Hand-over after the customer visit: miniature linear guide, one rail with two carriages

The customer builds bench machines for dispensing, inspection and light pressing. Two heads share one axis: a small dispenser and a larger press head. They want a miniature linear guide, supplied as one rail with a shorter and a longer carriage. They will take 50,000 sets a year.

**Fixed by their machine (size 12 mounting)**
- Rail 250 mm long, 12 wide, 8 high. Ten M3 cap screws at 25 mm pitch, 12.5 from each end; holes 3.5 under 6 x 4.5 counterbores.
- The rail sits against a shoulder 2.5 mm high.
- Carriage tops 13 mm above the base and 27 wide, central on the rail. Four M3 threads with 3.5 mm of usable depth, on 20 x 15 mm (short) and 20 x 20 mm (long).
- Tops level within 0.05 mm, so that heads can be swapped.

**Targets**
- With the carriages pushed together, 150 mm of travel and no overhang at the rail's ends.
- Both carriages together weigh at most 100 g.
- A jammed press puts 3 kN down on the short carriage or 5 kN on the long one. No lasting dents.
- 1 kN upward pull, and 5 N m of tilt about the rail from an overhung head, on either carriage.
- 2 m/s. A carriage loaded with 100 N moves with a push of 2 N or less.
- No more than 0.01 mm of play.
- Dry indoor air up to 60 °C, with dust, paste crumbs and light oil on the rail.
- Fresh grease without dismantling.
- Service staff slide carriages off either end. Nothing may drop out.

**Cost:** at most 35 dollars a set to make.

**Our side:** we are a linear-bearing maker. Our saw cannot hold drawn bar for pieces shorter than four times the bar's width.

# The design

**What the numbers ask for**

The travel leaves 250 - 150 = 100 mm of rail for both carriages, ends included. The press load sets the raceways. The upward pull means that the carriage must grip the rail, and the tilt means that it must not turn about it. The 2 N push under 100 N allows a friction coefficient of 0.02 at most, before any seal drags.

**Sliding, caged balls or circulating balls**

A plain slide with a polymer lining has a coefficient near 0.15, so 100 N needs a 15 N push. It is out.

Balls in a cage roll easily, but the cage travels half as far as the carriage. Over 150 mm it shifts 75 mm. A load-bearing row of twelve balls is 29 mm long, so the long carriage alone would need 104 mm. That is more than both may take together.

So the balls circulate. Each carriage has two closed loops, one on each side of the rail.

**Two rows of large balls**

Four rows with one contact line each would also hold in every direction. But only 5 mm of rail stands above the carriage's underside, and two rows on a side would limit the balls to about 1.5 mm. A ball's capacity grows with its diameter squared, while the number in a row falls with diameter. Such rows carry about 63% of what 2.381 mm balls carry in the same length.

I take one row a side of 2.381 mm (3/32 inch) balls, centred 6.2 mm from the middle and 5.7 mm above the foot. Each groove is a pointed arch of two arcs, with a radius of 0.525 ball diameters. A ball can therefore bear at 45 degrees upward or downward. The price is a little more sliding at the contacts than in a four-row guide.

**How long the blocks must be**

The last 1.5 mm of each block raceway falls away by 0.75 degrees, so that balls take up load gradually. The long block is 32.4 mm, which leaves 29.4 mm, or room for twelve fully loaded balls. At 5 kN each carries 5000 / (2 x 12 x 0.707) = 295 N. The short block is 21.7 mm and has room for seven; at 3 kN each carries 303 N. I estimate a contact pressure near 3650 MPa, against a limit of about 4200 for hardened raceways.

The travel would allow 20 mm more block, but at 1.4 g a millimetre that adds 28 g and breaks the mass limit.

**Where the balls go back**

A return bore above the loaded row would leave about 0.4 mm of steel over the rail tunnel. I put it beside the row, in the block's leg, 10.7 mm from the middle. It is 2.7 mm across and leaves 1.45 mm to the outside. The M3 holes end 0.85 mm above it, so they have flat floors.

A loop of the short carriage has room for 23.9 balls and gets 23; the long one has room for 32.9 and gets 32. The gap of nearly one ball keeps the train from jamming.

**Turning the balls at the ends**

At 2 m/s the balls run at 1 m/s through a turn of 2.25 mm radius. A ball weighs 0.055 g, so it presses outward with 0.024 N. Plastic is enough. Four steel caps would add about 15 g and take the carriages past 100 g.

The caps are black acetal, 4.5 mm thick. Each forms the outer wall of two turns. The inner wall is a separate half-spool, because a curved tunnel cannot be moulded in one piece with straight-pulling tools.

**Keeping the balls in off the rail**

A 0.5 mm stainless spring wire runs along the inner side of each row. The rail has a channel for it, 0.9 mm wide, which clears the wire by 0.2 mm. Between wire and block edge the gap is 1.75 mm, so a 2.381 mm ball stays in. The wire's ends bend outward and lift the balls into the turns.

**Keeping dirt out and grease in**

A nitrile rubber wiper at each end follows the rail's top, sides and grooves with 0.12 mm of interference. The two end screws sit near the top, so rubber alone would lift at the legs. It is bonded to a 0.5 mm steel plate, which holds it flat and takes the screw heads.

Grease enters a central hole in either end and runs through a duct in the cap's inner face to both turns. There is no nipple.

**Steels and processes at 50,000 sets**

The air is dry, so the cost aim rules out stainless for the large pieces. The rail is 100Cr6, drawn to profile, sawn, drilled, induction hardened and ground. The wire channels are ground with the raceways.

Both blocks share one drawn 16MnCr5 profile. Its width of 27 mm means that our saw needs pieces of 108 mm or more, so blocks are parted off a longer stick. They are then milled, drilled, case hardened with soft threads, and ground. A shallow relief leaves two lands on top to grind to height.

Caps and half-spools are injection moulded, so everything in them opens along the rail. Plates are stamped, wipers are compression moulded onto them, and wires are bent in one plane. All four ends use the same pieces.

Balls and M2 x 10 countersunk screws with a locking patch are bought.

**Order of assembly**

1. Gauge the grooves and choose the ball grade.
2. Push the half-spools into the caps.
3. Pin and screw one cap and wiper to the block.
4. Plug in both wires, then fit the second cap and wiper.
5. Spring the greased balls in one by one under the middle of each wire.
6. Slide the carriage onto the rail.

**Check against the brief**

- *Mounting sizes:* met as drawn; the blocks' undersides, at 3 mm, clear the 2.5 mm shoulder by 0.5 mm. Tops level within 0.05 mm: to be tested after grinding.
- *Travel:* met. Each end adds 6.5 mm, so the carriages are 34.7 and 45.4 mm long, and 169.9 mm remains.
- *Moving mass:* met, about 90 g (74 g of blocks, the rest balls and ends). The set weighs about 250 g.
- *3 and 5 kN down:* to be tested. The estimated pressure leaves about 13%, and about 9% while a loop's gap leaves six balls in the short loaded row. The contacts also lap slightly over the edge of the rail's wire channel; the pressure there must be worked out, and the channel narrowed if it is too high. I rate the blocks provisionally at 3.92 and 5.88 kN static, where the same sum gives up to about 4000 MPa, or 4200 with the gap, which leaves no margin.
- *1 kN up:* met on its own. Even if one rail screw takes it all, 1000 / 5.03 mm² = 199 MPa, against a proof stress of 580 for class 8.8. The machine needs screws of at least that class, tightened past 1 kN. The M3 rail screws, not the balls, limit larger pulls.
- *5 N m tilt:* met on its own. The rows are 12.4 mm apart and take 403 N each, or 81 N a ball. One rail screw, 5.6 mm from the edge of the foot's flat, would see 893 N, or 178 MPa. Full pull and tilt at once could put 1.9 kN on one screw; that case is to be tested.
- *2 m/s, push and play:* to be tested. Play is set by ball grades 1 to 2 micrometres apart. I expect about 0.3 N of rolling friction and 0.4 N of drag.
- *60 °C and light oil:* met by acetal and nitrile rubber, which resist oil and serve to about 90 and 100 °C.
- *Dirt:* to be tested. The wipers are the only guard, and the plates' phosphated edges lie bare.
- *Grease without dismantling:* there is a way in at either end; whether enough passes the half-spools' 0.4 x 0.2 mm outlets is to be tested.
- *Nothing drops out:* to be tested. I estimate that as little as 0.3 N can free a ball at mid-span of the long wire. Carriages should come off onto a dummy rail, but the set has none yet. This stays open: either we add one and the customer agrees to use it, or the long wire must be stiffened or held at mid-span.
- *35 dollars:* not costed. The shared block profile, four identical ends, moulded caps and plain bearing steel serve it.

The rail has no end stops; the machine must provide them. Table screws must not enter more than 3.5 mm.

design.py (build123d, millimetres) builds the pieces and their assembly, and ends with product, the parts list, where each made piece names the folder of its shop programs. Its other words: bodies: what moves as one, the first standing still; joins: how the copies of a body hold; joints: a tree, each at 0 in the pose drawn; after: joints that move first; flexible: thin and springy; stops: copies that meet at the end of a range; order: each copy with the way it comes from, and how far; show: about six seconds of the product at work; stands: false if it is held, hung or bolted down; mounted: what a wall, door or bench holds; comes_out: pulls right out; part_of: the larger machine; carries: the load of its use; yearly: how many are made in a year; spec: the ratings, loads, sizes and flows of such a product.

FILE: design.py
"""Miniature linear guide, size 12: a rail with one standard and one long carriage."""
from math import asin, cos, isclose, pi, radians, sin, tan

from build123d import *


# Rail: mini rail 12, for M3 cap screws
RAIL_L, RAIL_W, RAIL_H = 250, 12, 8
BOLT_COUNT, BOLT_PITCH, BOLT_D = 10, 25, 3.5
CBORE_D, CBORE_DEPTH = 6, 4.5
EDGE, MOUTH = 0.4, 0.2  # chamfers of long edges and of holes
DRILL_POINT, FLAT_POINT = 140, 180  # floors of blind holes

# Ball circuits
BALL_D = 2.381  # 3/32 inch
BALL_Y, BALL_Z = 6.2, 5.7
ARC_R, CONTACT_ANGLE = 0.525 * BALL_D, 45  # gothic arch
CROWN_L, CROWN_ANGLE = 1.5, 0.75  # run-in at each end of a block's raceways
TURN_R, PASSAGE_D, EASE_D = 2.25, 2.7, 3  # turns, return bores and their lead-ins
TURN_Y, RETURN_Y = BALL_Y + TURN_R, BALL_Y + 2 * TURN_R
SHORT_BALLS, LONG_BALLS = 23, 32  # in one circuit
CHANNEL_W, CHANNEL_Y = 0.9, 4.15  # ground with the raceways; clears the retainer wire

# Blocks: mini block 12, standard and long
BLOCK_W, BLOCK_TOP, BLOCK_BOTTOM = 27, 13, 3
SHORT_L, LONG_L = 21.7, 32.4
MOUNT_ACROSS, SHORT_ALONG, LONG_ALONG = 20, 15, 20
MOUNT_D, MOUNT_PITCH = 3, 0.5
MOUNT_TAPPED, MOUNT_DRILLED = 4.25, 5.1  # 3.5 of full thread and the tap's lead
RELIEF_W, RELIEF_DEPTH = 12, 0.3
TUNNEL_W, TUNNEL_TOP, TUNNEL_R = 2 * BALL_Y, 8.5, 0.5  # the raceways' edges reach to the balls' centres

# End screws: ISO 7046 M2x10, seated with 0.1 N m
SCREW_D, SCREW_PITCH, SCREW_L, HEAD_D, HEAD_RIM = 2, 0.4, 10, 3.8, 0.3  # thread and length
CROSS_D, CROSS_W, CROSS_DEPTH, CROSS_ANGLE = 2.2, 0.5, 1.1, 60
SCREW_Y, SCREW_Z = 7, 10.2
SCREW_CLEAR_D, SCREW_TAPPED, SCREW_DRILLED = 2.2, 4.8, 5.8

# End caps and return guides
CAP_W, CAP_T, CAP_TOP, CAP_BOTTOM = 26.6, 4.5, 12.4, 3.1
CAP_SHOULDER, CAP_FOOT, DRAFT = 1.5, 0.5, 0.6
CAP_GAP, SCOOP_R = 0.25, 1  # round the rail and in its grooves
SCOOP_X = 2.1  # the scoop's blunt tip, behind the retainer's ramp
PIN_D, PIN_L, PIN_Y, PIN_Z, PIN_DRILLED = 1.5, 0.9, 11.5, 9.5, 1.1  # locating pins
CORES = [(3.2, 10.3, 2.6, 2.3), (10.9, 9.6, 2.7, 3.4)]  # pockets: y, z, width, height
CORE_DEPTH, CORE_R, CORE_FILLET = 3.3, 0.9, 0.4
OIL_D, OIL_Z = 2, 10.5
DUCT_W, DUCT_DEPTH, DUCT_RING_D = 0.8, 0.4, 3.2  # oil duct
GUIDE_R, GUIDE_H, SEAT_PLAY, PIN_PLAY = 1.5, 3.6, 0.05, 0.1
GUIDE_GRIP = 0.04  # a guide is so much higher than its seat, and stays in until the block traps it

# Retainer wires
WIRE_D, WIRE_Y = 0.5, 4.6
RAMP_R, RAMP_ANGLE, RAMP_L, KNEE_R = 3.3, 40, 0.5, 1  # each end curves with the turn and lifts the balls into it
TAIL_X = (RAMP_R + KNEE_R) * sin(radians(RAMP_ANGLE)) + RAMP_L * cos(radians(RAMP_ANGLE))
TAIL_Y = WIRE_Y + (RAMP_R + KNEE_R) * (1 - cos(radians(RAMP_ANGLE))) + RAMP_L * sin(radians(RAMP_ANGLE))
TAIL_L, WIRE_SEAT_W = 1.2, 0.52  # straight tails plug into the scoops' roots

# Wipers: rubber, bonded to a steel plate that lies on the cap and takes the screws' heads
WIPER_T = 1.1
PLATE_T, PLATE_R, PLATE_SEAT_D, PLATE_TONGUE_W = 0.5, 0.8, 2.8, 1.5
# A skin of rubber would not fill round the plate: its black edge lies bare beside the cap
LIP_W, LIP_H = 0.6, 0.4
LIP_GAP = 0.5  # room round the rail behind the lip
LIP_T, LIP_SQUEEZE = 0.25, 0.12  # drawn free: the rail bends the lip outward
NIB_L, NIB_PLAY = 0.9, 0.1
PORT_D, NOTCH_W, NOTCH_H = 2.2, 3.4, 3.4
NOTCH_DEPTH = 0.4  # a thinner floor would not fill
DIMPLE_D, DIMPLE_DEPTH, DIMPLE_Y, DIMPLE_Z = 1.3, 0.3, 11, 9.5
HEAD_SQUEEZE = 0.2  # drawn free: the rubber closes round a head's rim
HEAD_X = CAP_T + PLATE_T + (HEAD_D - PLATE_SEAT_D) / 2  # top of a head's cone, seated in the plate

# Places of the carriages, and their travel until a wiper is level with the rail's end
SHORT_X, LONG_X = -19.5, 42
END_L = CAP_T + PLATE_T + WIPER_T + LIP_H
SHORT_OUT = RAIL_L / 2 + SHORT_X - SHORT_L / 2 - END_L
LONG_OUT = RAIL_L / 2 - LONG_X - LONG_L / 2 - END_L
RUN_OFF = 50  # further travel that takes either carriage clear of the rail
BETWEEN = LONG_X - SHORT_X - (SHORT_L + LONG_L) / 2 - 2 * END_L

STATIC_RATING = {"Short block-1": 3920, "Long block-1": 5880}  # newtons, alike downward, upward and sideways

ON_BASE = (Align.CENTER, Align.MIN)


def both_sides(y, z):
    return [(y, z), (-y, z)]


def arch(stock=0):
    """Four arcs round a ball row: two belong to the rail, two to the block."""
    with BuildSketch() as arcs:
        Circle(BALL_D)
        for centre in PolarLocations(ARC_R - BALL_D / 2, 4, CONTACT_ANGLE).locations:
            with Locations(centre):
                Circle(ARC_R - stock, mode=Mode.INTERSECT)
    return arcs.sketch


def rail_section(stock=0, channels=True):
    raceway = arch(stock)
    with BuildSketch() as section:
        with Locations((0, RAIL_H / 2)):
            Rectangle(RAIL_W + 2 * stock, RAIL_H + 2 * stock)
        chamfer(section.vertices(), EDGE + 2 * stock)
        with Locations(both_sides(BALL_Y, BALL_Z)):
            add(raceway, mode=Mode.SUBTRACT)
            if channels:
                Rectangle(2 * (BALL_Y - CHANNEL_Y), CHANNEL_W, mode=Mode.SUBTRACT)
    return section.sketch


def block_section(stock=0):
    raceway = arch(stock)
    with BuildSketch() as section:
        with Locations((0, BLOCK_BOTTOM)):
            Rectangle(BLOCK_W + 2 * stock, BLOCK_TOP - BLOCK_BOTTOM + stock, align=ON_BASE)
        chamfer(section.vertices().group_by(Axis.Y)[-1], EDGE + 2 * stock)
        chamfer(section.vertices().group_by(Axis.Y)[0], EDGE + stock)
        with Locations((0, BLOCK_TOP)):
            Trapezoid(RELIEF_W + 2 * RELIEF_DEPTH, 2 * RELIEF_DEPTH, 45, rotation=180, mode=Mode.SUBTRACT)
        RectangleRounded(TUNNEL_W, TUNNEL_TOP, TUNNEL_R, align=ON_BASE, mode=Mode.SUBTRACT)
        with Locations(both_sides(BALL_Y, BALL_Z)):
            add(raceway, mode=Mode.SUBTRACT)
    return section.sketch


def end_outline():
    """The outside of caps and wipers."""
    with BuildSketch() as outline:
        with Locations((0, CAP_BOTTOM)):
            Rectangle(CAP_W, CAP_TOP - CAP_BOTTOM, align=ON_BASE)
        chamfer(outline.vertices().group_by(Axis.Y)[-1], CAP_SHOULDER)
        chamfer(outline.vertices().group_by(Axis.Y)[0], CAP_FOOT)
    return outline.sketch


def rail_opening():
    """Clears the rail, with a tongue in each of its grooves."""
    with BuildSketch() as opening:
        RectangleRounded(RAIL_W + 2 * CAP_GAP, RAIL_H + CAP_GAP, TUNNEL_R, align=ON_BASE)
        with Locations(both_sides(BALL_Y + SCOOP_R, BALL_Z)):
            SlotCenterToCenter(2 * SCOOP_R, 2 * SCOOP_R, mode=Mode.SUBTRACT)
    return opening.sketch


def plate_outline():
    """Its tongues carry the lips in the rail's grooves, and close the retainers' sockets."""
    outside = end_outline()
    with BuildSketch() as outline:
        add(outside)
        fillet(outline.vertices(), PLATE_T / 2)
        RectangleRounded(RAIL_W + 2 * LIP_GAP, RAIL_H + LIP_GAP, PLATE_R, align=ON_BASE, mode=Mode.SUBTRACT)
        with Locations(both_sides(BALL_Y + SCOOP_R, BALL_Z)):
            SlotCenterToCenter(2 * SCOOP_R, PLATE_TONGUE_W)
        beside_rail = outline.vertices().filter_by(lambda corner: isclose(abs(corner.X), RAIL_W / 2 + LIP_GAP))
        fillet(beside_rail.filter_by_position(Axis.Y, 0, BALL_Z + SCOOP_R), PLATE_T / 2)
    return outline.sketch


def lip_outline(gap, bottom=0):
    """Follows the rail's top, sides and grooves at this distance."""
    with BuildSketch() as grooves:
        for angle, mode in ((CONTACT_ANGLE, Mode.ADD), (-CONTACT_ANGLE, Mode.INTERSECT)):
            with Locations((BALL_Y, BALL_Z)), PolarLocations(ARC_R - BALL_D / 2, 1, angle, rotate=False):
                Circle(ARC_R - gap, mode=mode)
        mirror(about=Plane.YZ)
    with BuildSketch() as outline:
        with Locations((0, bottom)):
            Rectangle(RAIL_W + 2 * gap, RAIL_H + gap - bottom, align=ON_BASE)
        chamfer(outline.vertices().group_by(Axis.Y)[-1], EDGE + 2 * gap * tan(pi / 8))
        add(grooves.sketch, mode=Mode.SUBTRACT)
    return outline.sketch


def blind_hole(d, depth, thread_d=0, tapped=0, point=DRILL_POINT):
    """A drilled hole along -z, with its thread and chamfer if it is tapped."""
    r, major = d / 2, thread_d / 2
    mouth = [(major + MOUTH, 0), (major, -MOUTH), (major, -tapped), (r, -tapped)] if tapped else [(r, 0)]
    with BuildPart() as hole:
        with BuildSketch(Plane.XZ):
            Polygon((0, 0), *mouth, (r, -depth), (0, -depth - r / tan(radians(point / 2))), align=None)
        revolve(axis=Axis.Z)
    return hole.part


def make_rail():
    section = rail_section()
    with BuildPart() as rail:
        with BuildSketch(Plane.YZ):
            add(section)
        extrude(amount=RAIL_L / 2, both=True)
        with Locations((0, 0, RAIL_H)), GridLocations(BOLT_PITCH, 0, BOLT_COUNT, 1):
            CounterBoreHole(BOLT_D / 2, CBORE_D / 2, CBORE_DEPTH)
        chamfer(rail.edges().filter_by(GeomType.CIRCLE).group_by(Axis.Z)[-1], MOUTH)
    return rail.part


def block(length, along):
    section, raceway = block_section(), arch()
    mount_hole = blind_hole(MOUNT_D - MOUNT_PITCH, MOUNT_DRILLED, MOUNT_D, MOUNT_TAPPED, FLAT_POINT)
    screw_hole = blind_hole(SCREW_D - SCREW_PITCH, SCREW_DRILLED, SCREW_D, SCREW_TAPPED)
    pin_hole = blind_hole(PIN_D, PIN_DRILLED)
    with BuildPart() as body:
        with BuildSketch(Plane.YZ):
            add(section)
        extrude(amount=length / 2, both=True)
        # Crowning: the raceways fall away toward the ends, so that a ball takes up its load gradually
        with BuildSketch(*[Plane(end * Location((-CROWN_L, side * BALL_Y, BALL_Z), side * CROWN_ANGLE) * Plane.YZ.location)
                           for end in ends(0, length) for side in (1, -1)]):
            add(raceway)
        extrude(amount=2 * CROWN_L, both=True, mode=Mode.SUBTRACT)
        with Locations((0, 0, BLOCK_TOP)), GridLocations(along, MOUNT_ACROSS, 2, 2):
            add(mount_hole, mode=Mode.SUBTRACT)
        with Locations([end * Plane.YZ.location for end in ends(0, length)]):
            with Locations(both_sides(RETURN_Y, BALL_Z)):
                Hole(PASSAGE_D / 2)
            with Locations(both_sides(RETURN_Y, BALL_Z) + both_sides(BALL_Y, BALL_Z)):
                Cone(0, EASE_D, EASE_D, mode=Mode.SUBTRACT)
            with Locations(both_sides(SCREW_Y, SCREW_Z)):
                add(screw_hole, mode=Mode.SUBTRACT)
            with Locations(both_sides(PIN_Y, PIN_Z)):
                add(pin_hole, mode=Mode.SUBTRACT)
    return body.part


def make_short_block():
    return block(SHORT_L, SHORT_ALONG)


def make_long_block():
    return block(LONG_L, LONG_ALONG)


def cap_passages():
    """What is sunk into a cap's inner face."""
    with BuildPart() as passages:
        # Ball turn with the return guide's seat; it cuts the tongue to a scoop
        with BuildSketch(Plane.YZ):
            with Locations((TURN_Y, BALL_Z)):
                SlotCenterToCenter(2 * TURN_R, PASSAGE_D)
                Rectangle(2 * GUIDE_R, GUIDE_H)
            split(bisect_by=Plane.YZ.offset(TURN_Y))
        revolve(axis=Axis((0, TURN_Y, 0), (0, 0, -1)), revolution_arc=180)
        # The scoop's tip is cut back square
        with BuildSketch(Plane.YZ):
            with Locations((BALL_Y, BALL_Z)):
                Rectangle(2 * SCOOP_R, BALL_D, align=(Align.MAX, Align.CENTER))
        extrude(amount=SCOOP_X)
        # Slot for the retainer's ramp, and socket for its tail
        for y, depth in ((WIRE_Y, TAIL_X), (TAIL_Y, CAP_T)):
            with BuildSketch(Plane.YZ):
                with Locations(((y + TAIL_Y) / 2, BALL_Z)):
                    Rectangle(TAIL_Y - y + WIRE_SEAT_W, WIRE_SEAT_W)
            extrude(amount=depth)
        # Oil duct, round the screw and down to the return guide
        with BuildSketch(Plane.YZ):
            with Locations((SCREW_Y, SCREW_Z)):
                Circle(DUCT_RING_D / 2)
                Rectangle(SCREW_Y, DUCT_W, align=(Align.MAX, Align.CENTER))
            with Locations((TURN_Y, BALL_Z)):
                Rectangle(DUCT_W, SCREW_Z - BALL_Z, align=ON_BASE)
        extrude(amount=DUCT_DEPTH)
        mirror(about=Plane.XZ)
    return passages.part


def make_end_cap():
    """The face that lies on the block is at x = 0."""
    outline, opening, passages = end_outline(), rail_opening(), cap_passages()
    with BuildPart() as cap:
        with BuildSketch(Plane.YZ):
            add(outline)
            add(opening, mode=Mode.SUBTRACT)
        extrude(amount=CAP_T, taper=DRAFT)
        with Locations(Plane.YZ.offset(CAP_T)):
            with Locations(both_sides(SCREW_Y, SCREW_Z)):
                Hole(SCREW_CLEAR_D / 2)
            with Locations((0, OIL_Z)):
                Hole(OIL_D / 2)
        # Cored out behind the wiper
        with BuildSketch(Plane.YZ.offset(CAP_T)):
            for y, z, width, height in CORES:
                with Locations(both_sides(y, z)):
                    RectangleRounded(width, height, CORE_R)
        extrude(amount=-CORE_DEPTH, taper=DRAFT, mode=Mode.SUBTRACT)
        fillet(cap.edges(Select.LAST).group_by(Axis.X)[0], CORE_FILLET)
        add(passages, mode=Mode.SUBTRACT)
        # Locating pins
        with BuildSketch(Plane.YZ):
            with Locations(both_sides(PIN_Y, PIN_Z)):
                Circle((PIN_D - PIN_PLAY) / 2)
        extrude(amount=-PIN_L)
        chamfer(cap.edges().group_by(Axis.X)[0], MOUTH)
    return cap.part


def guide_oilways():
    """Oil runs down a return guide's flat back and out sideways to the balls."""
    with BuildPart() as oilways:
        with BuildSketch(Plane.YZ):
            Rectangle(DUCT_W, GUIDE_H + GUIDE_GRIP)
            Rectangle(2 * GUIDE_R, DUCT_W / 2)
        extrude(amount=DUCT_DEPTH / 2)
    return oilways.part


def make_return_guide():
    """Half a spool: the inner wall of a turn."""
    oilways = guide_oilways()
    with BuildPart() as guide:
        with BuildSketch(Plane.YZ):
            Rectangle(GUIDE_R - SEAT_PLAY, GUIDE_H + GUIDE_GRIP, align=(Align.MAX, Align.CENTER))
            with Locations((-TURN_R, 0)):
                Circle(PASSAGE_D / 2, mode=Mode.SUBTRACT)
        revolve(axis=Axis.Z, revolution_arc=180)
        add(oilways, mode=Mode.SUBTRACT)
    return guide.part


def retainer(length):
    """Straight along the block; it lies in the caps unstressed."""
    with BuildPart() as wire:
        with BuildLine() as path:
            span = Line((0, WIRE_Y), (length / 2, WIRE_Y))
            curve = JernArc(span @ 1, span % 1, RAMP_R, RAMP_ANGLE)
            ramp = PolarLine(curve @ 1, RAMP_L, RAMP_ANGLE)
            knee = JernArc(ramp @ 1, ramp % 1, KNEE_R, -RAMP_ANGLE)
            PolarLine(knee @ 1, TAIL_L, 0)
        with BuildSketch(Plane.YZ):
            with Locations((WIRE_Y, 0)):
                Circle(WIRE_D / 2)
        sweep(path=path.wire())
        mirror(about=Plane.YZ)
    return wire.part


def make_short_retainer():
    return retainer(SHORT_L)


def make_long_retainer():
    return retainer(LONG_L)


def make_wiper_plate():
    """The face that lies on the cap is at x = 0."""
    outline = plate_outline()
    with BuildPart() as plate:
        with BuildSketch(Plane.YZ):
            add(outline)
        extrude(amount=PLATE_T)
        with Locations(Plane.YZ.offset(PLATE_T)):
            with Locations(both_sides(SCREW_Y, SCREW_Z)):
                CounterSinkHole(SCREW_CLEAR_D / 2, PLATE_SEAT_D / 2, counter_sink_angle=90)
            with Locations((0, OIL_Z)):
                Hole(PORT_D / 2)
    return plate.part


def lip_relief():
    """A wiper's opening: clear of the rail at the back, closing in to the lip's edge."""
    wide, edge = lip_outline(LIP_GAP), lip_outline(-LIP_SQUEEZE)
    with BuildPart() as relief:
        for x, outline in ((0, wide), (WIPER_T + LIP_H, edge)):
            with BuildSketch(Plane.YZ.offset(x)):
                add(outline)
        loft(ruled=True)
    return relief.part


def make_wiper():
    """The face that is bonded to the plate is at x = 0."""
    outline, relief = end_outline(), lip_relief()
    root, tip = (lip_outline(gap, CAP_BOTTOM + 2 * MOUTH) for gap in (LIP_W, LIP_T - LIP_SQUEEZE))
    face = Plane.YZ.offset(WIPER_T)
    with BuildPart() as wiper:
        with BuildSketch(Plane.YZ):
            add(outline)
        extrude(amount=WIPER_T)
        fillet(wiper.edges().group_by(Axis.X)[-1], MOUTH)
        # The tapered lip leans outward onto the rail
        for x, section in ((0, root), (LIP_H, tip)):
            with BuildSketch(face.offset(x)):
                add(section)
        loft(ruled=True)
        add(relief, mode=Mode.SUBTRACT)
        # Nibs screen the rail's wire channels without touching them
        with BuildSketch(face.offset(LIP_H)):
            with Locations(both_sides(CHANNEL_Y + NIB_PLAY + NIB_L / 2, BALL_Z)):
                Rectangle(NIB_L, CHANNEL_W - 2 * NIB_PLAY)
        extrude(amount=-LIP_T)
        with Locations(face):
            with Locations((0, CAP_TOP)):
                Box(NOTCH_W, 2 * NOTCH_H, 2 * NOTCH_DEPTH, mode=Mode.SUBTRACT)
            with Locations((0, OIL_Z)):
                Hole(PORT_D / 2)
            with Locations(both_sides(SCREW_Y, SCREW_Z)):
                CounterSinkHole(HEAD_D / 2 - HEAD_SQUEEZE, HEAD_D / 2, counter_sink_angle=90)
            with Locations(both_sides(DIMPLE_Y, DIMPLE_Z)):
                Hole(DIMPLE_D / 2, DIMPLE_DEPTH)
    return wiper.part


def make_end_screw():
    """The top of the head's cone is at z = 0."""
    r, tip = SCREW_D / 2, HEAD_RIM - SCREW_L
    with BuildPart() as screw:
        with BuildSketch(Plane.XZ):
            Polygon((0, tip), (r - MOUTH, tip), (r, tip + MOUTH), (r, r - HEAD_D / 2), (HEAD_D / 2, 0),
                    (HEAD_D / 2, HEAD_RIM), (0, HEAD_RIM), align=None)
        revolve(axis=Axis.Z)
        for plane in (Plane.XZ, Plane.YZ):
            with BuildSketch(plane):
                with Locations((0, HEAD_RIM - CROSS_DEPTH / 2)):
                    Trapezoid(CROSS_D, CROSS_DEPTH, CROSS_ANGLE, rotation=180)
            extrude(amount=CROSS_W / 2, both=True, mode=Mode.SUBTRACT)
    return screw.part


def ends(x, length):
    """The two end faces of a block at x, each with its +x pointing outward."""
    return [Location((x, 0, 0), (0, 0, angle)) * Pos(length / 2, 0, 0) for angle in (180, 0)]


def circuit(x, length, count, side):
    """Even places round one ball circuit of a block at x, from the middle of its raceway."""
    turn = BALL_D * pi / (2 * asin(BALL_D / 2 / TURN_R))  # length of ball train that one turn holds
    places = []
    for k in range(count):
        half, run = divmod(length / 2 + 2 * (length + turn) * k / count, length + turn)
        arm = Vector(0, -TURN_R).rotate(Axis.Z, 180 * max(run - length, 0) / turn)
        places.append((arm + (min(run, length) - length / 2, 0)).rotate(Axis.Z, 180 * half))
    return [Vector(x + place.X, side * (TURN_Y + place.Y), BALL_Z) for place in places]


ENDS = ends(SHORT_X, SHORT_L) + ends(LONG_X, LONG_L)
CIRCUITS = [(*sizes, side) for sizes in ((SHORT_X, SHORT_L, SHORT_BALLS), (LONG_X, LONG_L, LONG_BALLS)) for side in (1, -1)]
BALLS = [(n, centre) for n, sizes in enumerate(CIRCUITS) for centre in circuit(*sizes)]

if __name__ == "__main__":
    end_cap, return_guide, end_screw = make_end_cap(), make_return_guide(), make_end_screw()
    wiper, wiper_plate = make_wiper(), make_wiper_plate()
    short_retainer, long_retainer, ball = make_short_retainer(), make_long_retainer(), Sphere(BALL_D / 2)
    assembly = Compound(children=[
        Location((0, 0, 0)) * make_rail(),  # Rail-1
        Location((SHORT_X, 0, 0)) * make_short_block(),  # Short block-1
        Location((LONG_X, 0, 0)) * make_long_block(),  # Long block-1
        *[end * end_cap for end in ENDS],  # End cap
        *[end * Pos(0, y, z) * return_guide for end in ENDS for y, z in both_sides(TURN_Y, BALL_Z)],  # Return guide
        *[Location(centre) * ball for _, centre in BALLS],  # Ball
        *[Location((SHORT_X, 0, BALL_Z), (0, 0, angle)) * short_retainer for angle in (0, 180)],  # Short retainer
        *[Location((LONG_X, 0, BALL_Z), (0, 0, angle)) * long_retainer for angle in (0, 180)],  # Long retainer
        *[end * Pos(CAP_T, 0, 0) * wiper_plate for end in ENDS],  # Wiper plate
        *[end * Pos(CAP_T + PLATE_T, 0, 0) * wiper for end in ENDS],  # Wiper
        *[end * Location((HEAD_X, y, z), (0, 90, 0)) * end_screw
          for end in ENDS for y, z in both_sides(SCREW_Y, SCREW_Z)],  # End screw
    ])


def copies(piece, lot, count):
    """Names of one lot of a piece's copies; lots count from 0."""
    return [f"{piece}-{lot * count + k + 1}" for k in range(count)]


def balls_of(*circuits):
    return [f"Ball-{k}" for k, (n, _) in enumerate(BALLS, 1) if n in circuits]


def carriage(size, lot):
    return [f"{size} block-1", *copies("End cap", lot, 2), *copies("Return guide", lot, 4),
            *copies(f"{size} retainer", 0, 2), *copies("Wiper plate", lot, 2), *copies("Wiper", lot, 2),
            *copies("End screw", lot, 4), *balls_of(2 * lot, 2 * lot + 1)]


def put(names, way, travel):
    return {"put": names, "from": [way, 0, 0], "travel": travel}


def end_steps(k, way):
    """A cap, with its guides pushed in, and a wiper are screwed to one end of a block."""
    cap, wiper = f"cap {k + 1}", f"wiper {k + 1}"
    return [{"group": cap, "steps": [{"put": copies("End cap", k, 1)}, put(copies("Return guide", k, 2), -way, 8)]},
            {"group": wiper, "steps": [{"put": copies("Wiper plate", k, 1)}, put(copies("Wiper", k, 1), way, 8)]},
            put([f"@{cap}"], way, 10), put([f"@{wiper}"], way, 8), put(copies("End screw", k, 2), way, 14)]


def ball_steps(n):
    """Each ball is sprung in under the middle of the wire, and is pushed round the closed circuit by those that follow."""
    x, length, count, side = CIRCUITS[n]
    places = circuit(x, length, 3 * count, side)
    way_out, steps = [[0, -side * BALL_D / 4, 0], [0, -side * BALL_D / 3, -BALL_D / 3], [0, 0, -BALL_Z]], []
    for k, ball in enumerate(balls_of(n)):
        back = [places[3 * k], *[place for place in places[3 * k::-1] if abs(place.X - x) > length / 2 - 1], places[0]]
        steps.append({"put": [ball], "path": [[round(v, 4) for v in b - a] for a, b in zip(back, back[1:]) if a != b] + way_out})
    return steps[::-1]


def carriage_steps(size, lot):
    first, second = 2 * lot, 2 * lot + 1
    return {"group": f"{size} carriage",
            "steps": [{"put": [f"{size} block-1"]}, *end_steps(first, -1), put(copies(f"{size} retainer", 0, 2), 1, RUN_OFF),
                      *end_steps(second, 1), *ball_steps(first), *ball_steps(second)]}


product = {
    "name": "Miniature linear guide, size 12, with a standard and a long carriage",
    "yearly": 50000,
    "pieces": {
        "Rail": {"folder": "rail", "material": "bearing steel 100Cr6", "finish": "steel"},
        "Short block": {"folder": "short_block", "material": "case-hardening steel 16MnCr5", "finish": "steel"},
        "Long block": {"folder": "long_block", "material": "case-hardening steel 16MnCr5", "finish": "steel"},
        "End cap": {"folder": "end_cap", "material": "acetal (POM)", "finish": "black plastic"},
        "Return guide": {"folder": "return_guide", "material": "acetal (POM)", "finish": "black plastic"},
        "Short retainer": {"folder": "short_retainer", "material": "stainless spring steel 301",
                           "finish": "stainless steel", "flexible": True},
        "Long retainer": {"folder": "long_retainer", "material": "stainless spring steel 301",
                          "finish": "stainless steel", "flexible": True},
        "Wiper plate": {"folder": "wiper_plate", "material": "steel DC01", "finish": "blackened steel"},
        "Wiper": {"folder": "wiper", "material": "rubber NBR", "finish": "#c8323a rubber"},
        "Ball": {"bought": f"BALL {BALL_D}"},  # graded in micrometres to set the play; one size here
        "End screw": {"bought": "ISO 7046 M2x10 countersunk screw, cross recess, with locking patch",
                      "material": "steel", "finish": "zinc steel",
                      "threads": [{"male": True, "d": SCREW_D, "pitch": SCREW_PITCH,
                                   "from": [0, 0, (SCREW_D - HEAD_D) / 2], "to": [0, 0, HEAD_RIM - SCREW_L]}]},
    },
    "bodies": {"rail": ["Rail-1"],
               "short carriage": carriage("Short", 0),
               "long carriage": carriage("Long", 1)},
    "joins": [[f"Wiper-{k + 1}", f"Wiper plate-{k + 1}", "overmould"] for k in range(len(ENDS))],
    # The rail has no end stops: the outer end of each range lies off the rail
    "joints": [
        {"name": "short", "type": "slide", "on": "rail", "moves": "short carriage", "at": [SHORT_X, 0, BALL_Z],
         "axis": [1, 0, 0], "range": [-SHORT_OUT - RUN_OFF, BETWEEN + LONG_OUT], "after": {"long": LONG_OUT}, "comes_out": True},
        {"name": "long", "type": "slide", "on": "rail", "moves": "long carriage", "at": [LONG_X, 0, BALL_Z],
         "axis": [1, 0, 0], "range": [-BETWEEN - SHORT_OUT, LONG_OUT + RUN_OFF], "after": {"short": -SHORT_OUT}, "comes_out": True},
    ],
    # The lips meet here; a hard push folds them until the wipers' faces bear
    "stops": [{"joint": "short", "at": BETWEEN + LONG_OUT, "between": ["Wiper-2", "Wiper-3"]},
              {"joint": "long", "at": -BETWEEN - SHORT_OUT, "between": ["Wiper-3", "Wiper-2"]}],
    # Each carriage is built aside and slid on from an end; the dummy rail that it comes from is left out
    "order": [{"put": ["Rail-1"]},
              carriage_steps("Short", 0), put(["@Short carriage"], -1, SHORT_OUT + RUN_OFF),
              carriage_steps("Long", 1), put(["@Long carriage"], 1, LONG_OUT + RUN_OFF)],
    "show": [{"move": {"short": -SHORT_OUT}, "seconds": 1.2},
             {"move": {"long": 2 - SHORT_OUT - BETWEEN}, "seconds": 1.4},
             {"move": {"short": LONG_OUT + BETWEEN - 2, "long": LONG_OUT}, "seconds": 2},
             {"move": {"short": 0, "long": 0}, "seconds": 1.4}],
    "carries": [{"on": [name], "newtons": newtons} for name, newtons in STATIC_RATING.items()],
    "stands": False, "mounted": ["Rail-1"],  # in use, by the host machine's M3 screws
    "part_of": "linear axis of a 3D printer or small machine",
    "spec": {"size": [RAIL_L, BLOCK_W, BLOCK_TOP], "grams": 250,
             "loads": [{"on": name, "newtons": newtons, "way": way}
                       for name, newtons in STATIC_RATING.items() for way in ([0, 0, 1], [0, 1, 0])],
             "mates": [["Rail-1", "mini rail 12"], ["Short block-1", "mini block 12"], ["Long block-1", "mini block 12"]]},
}
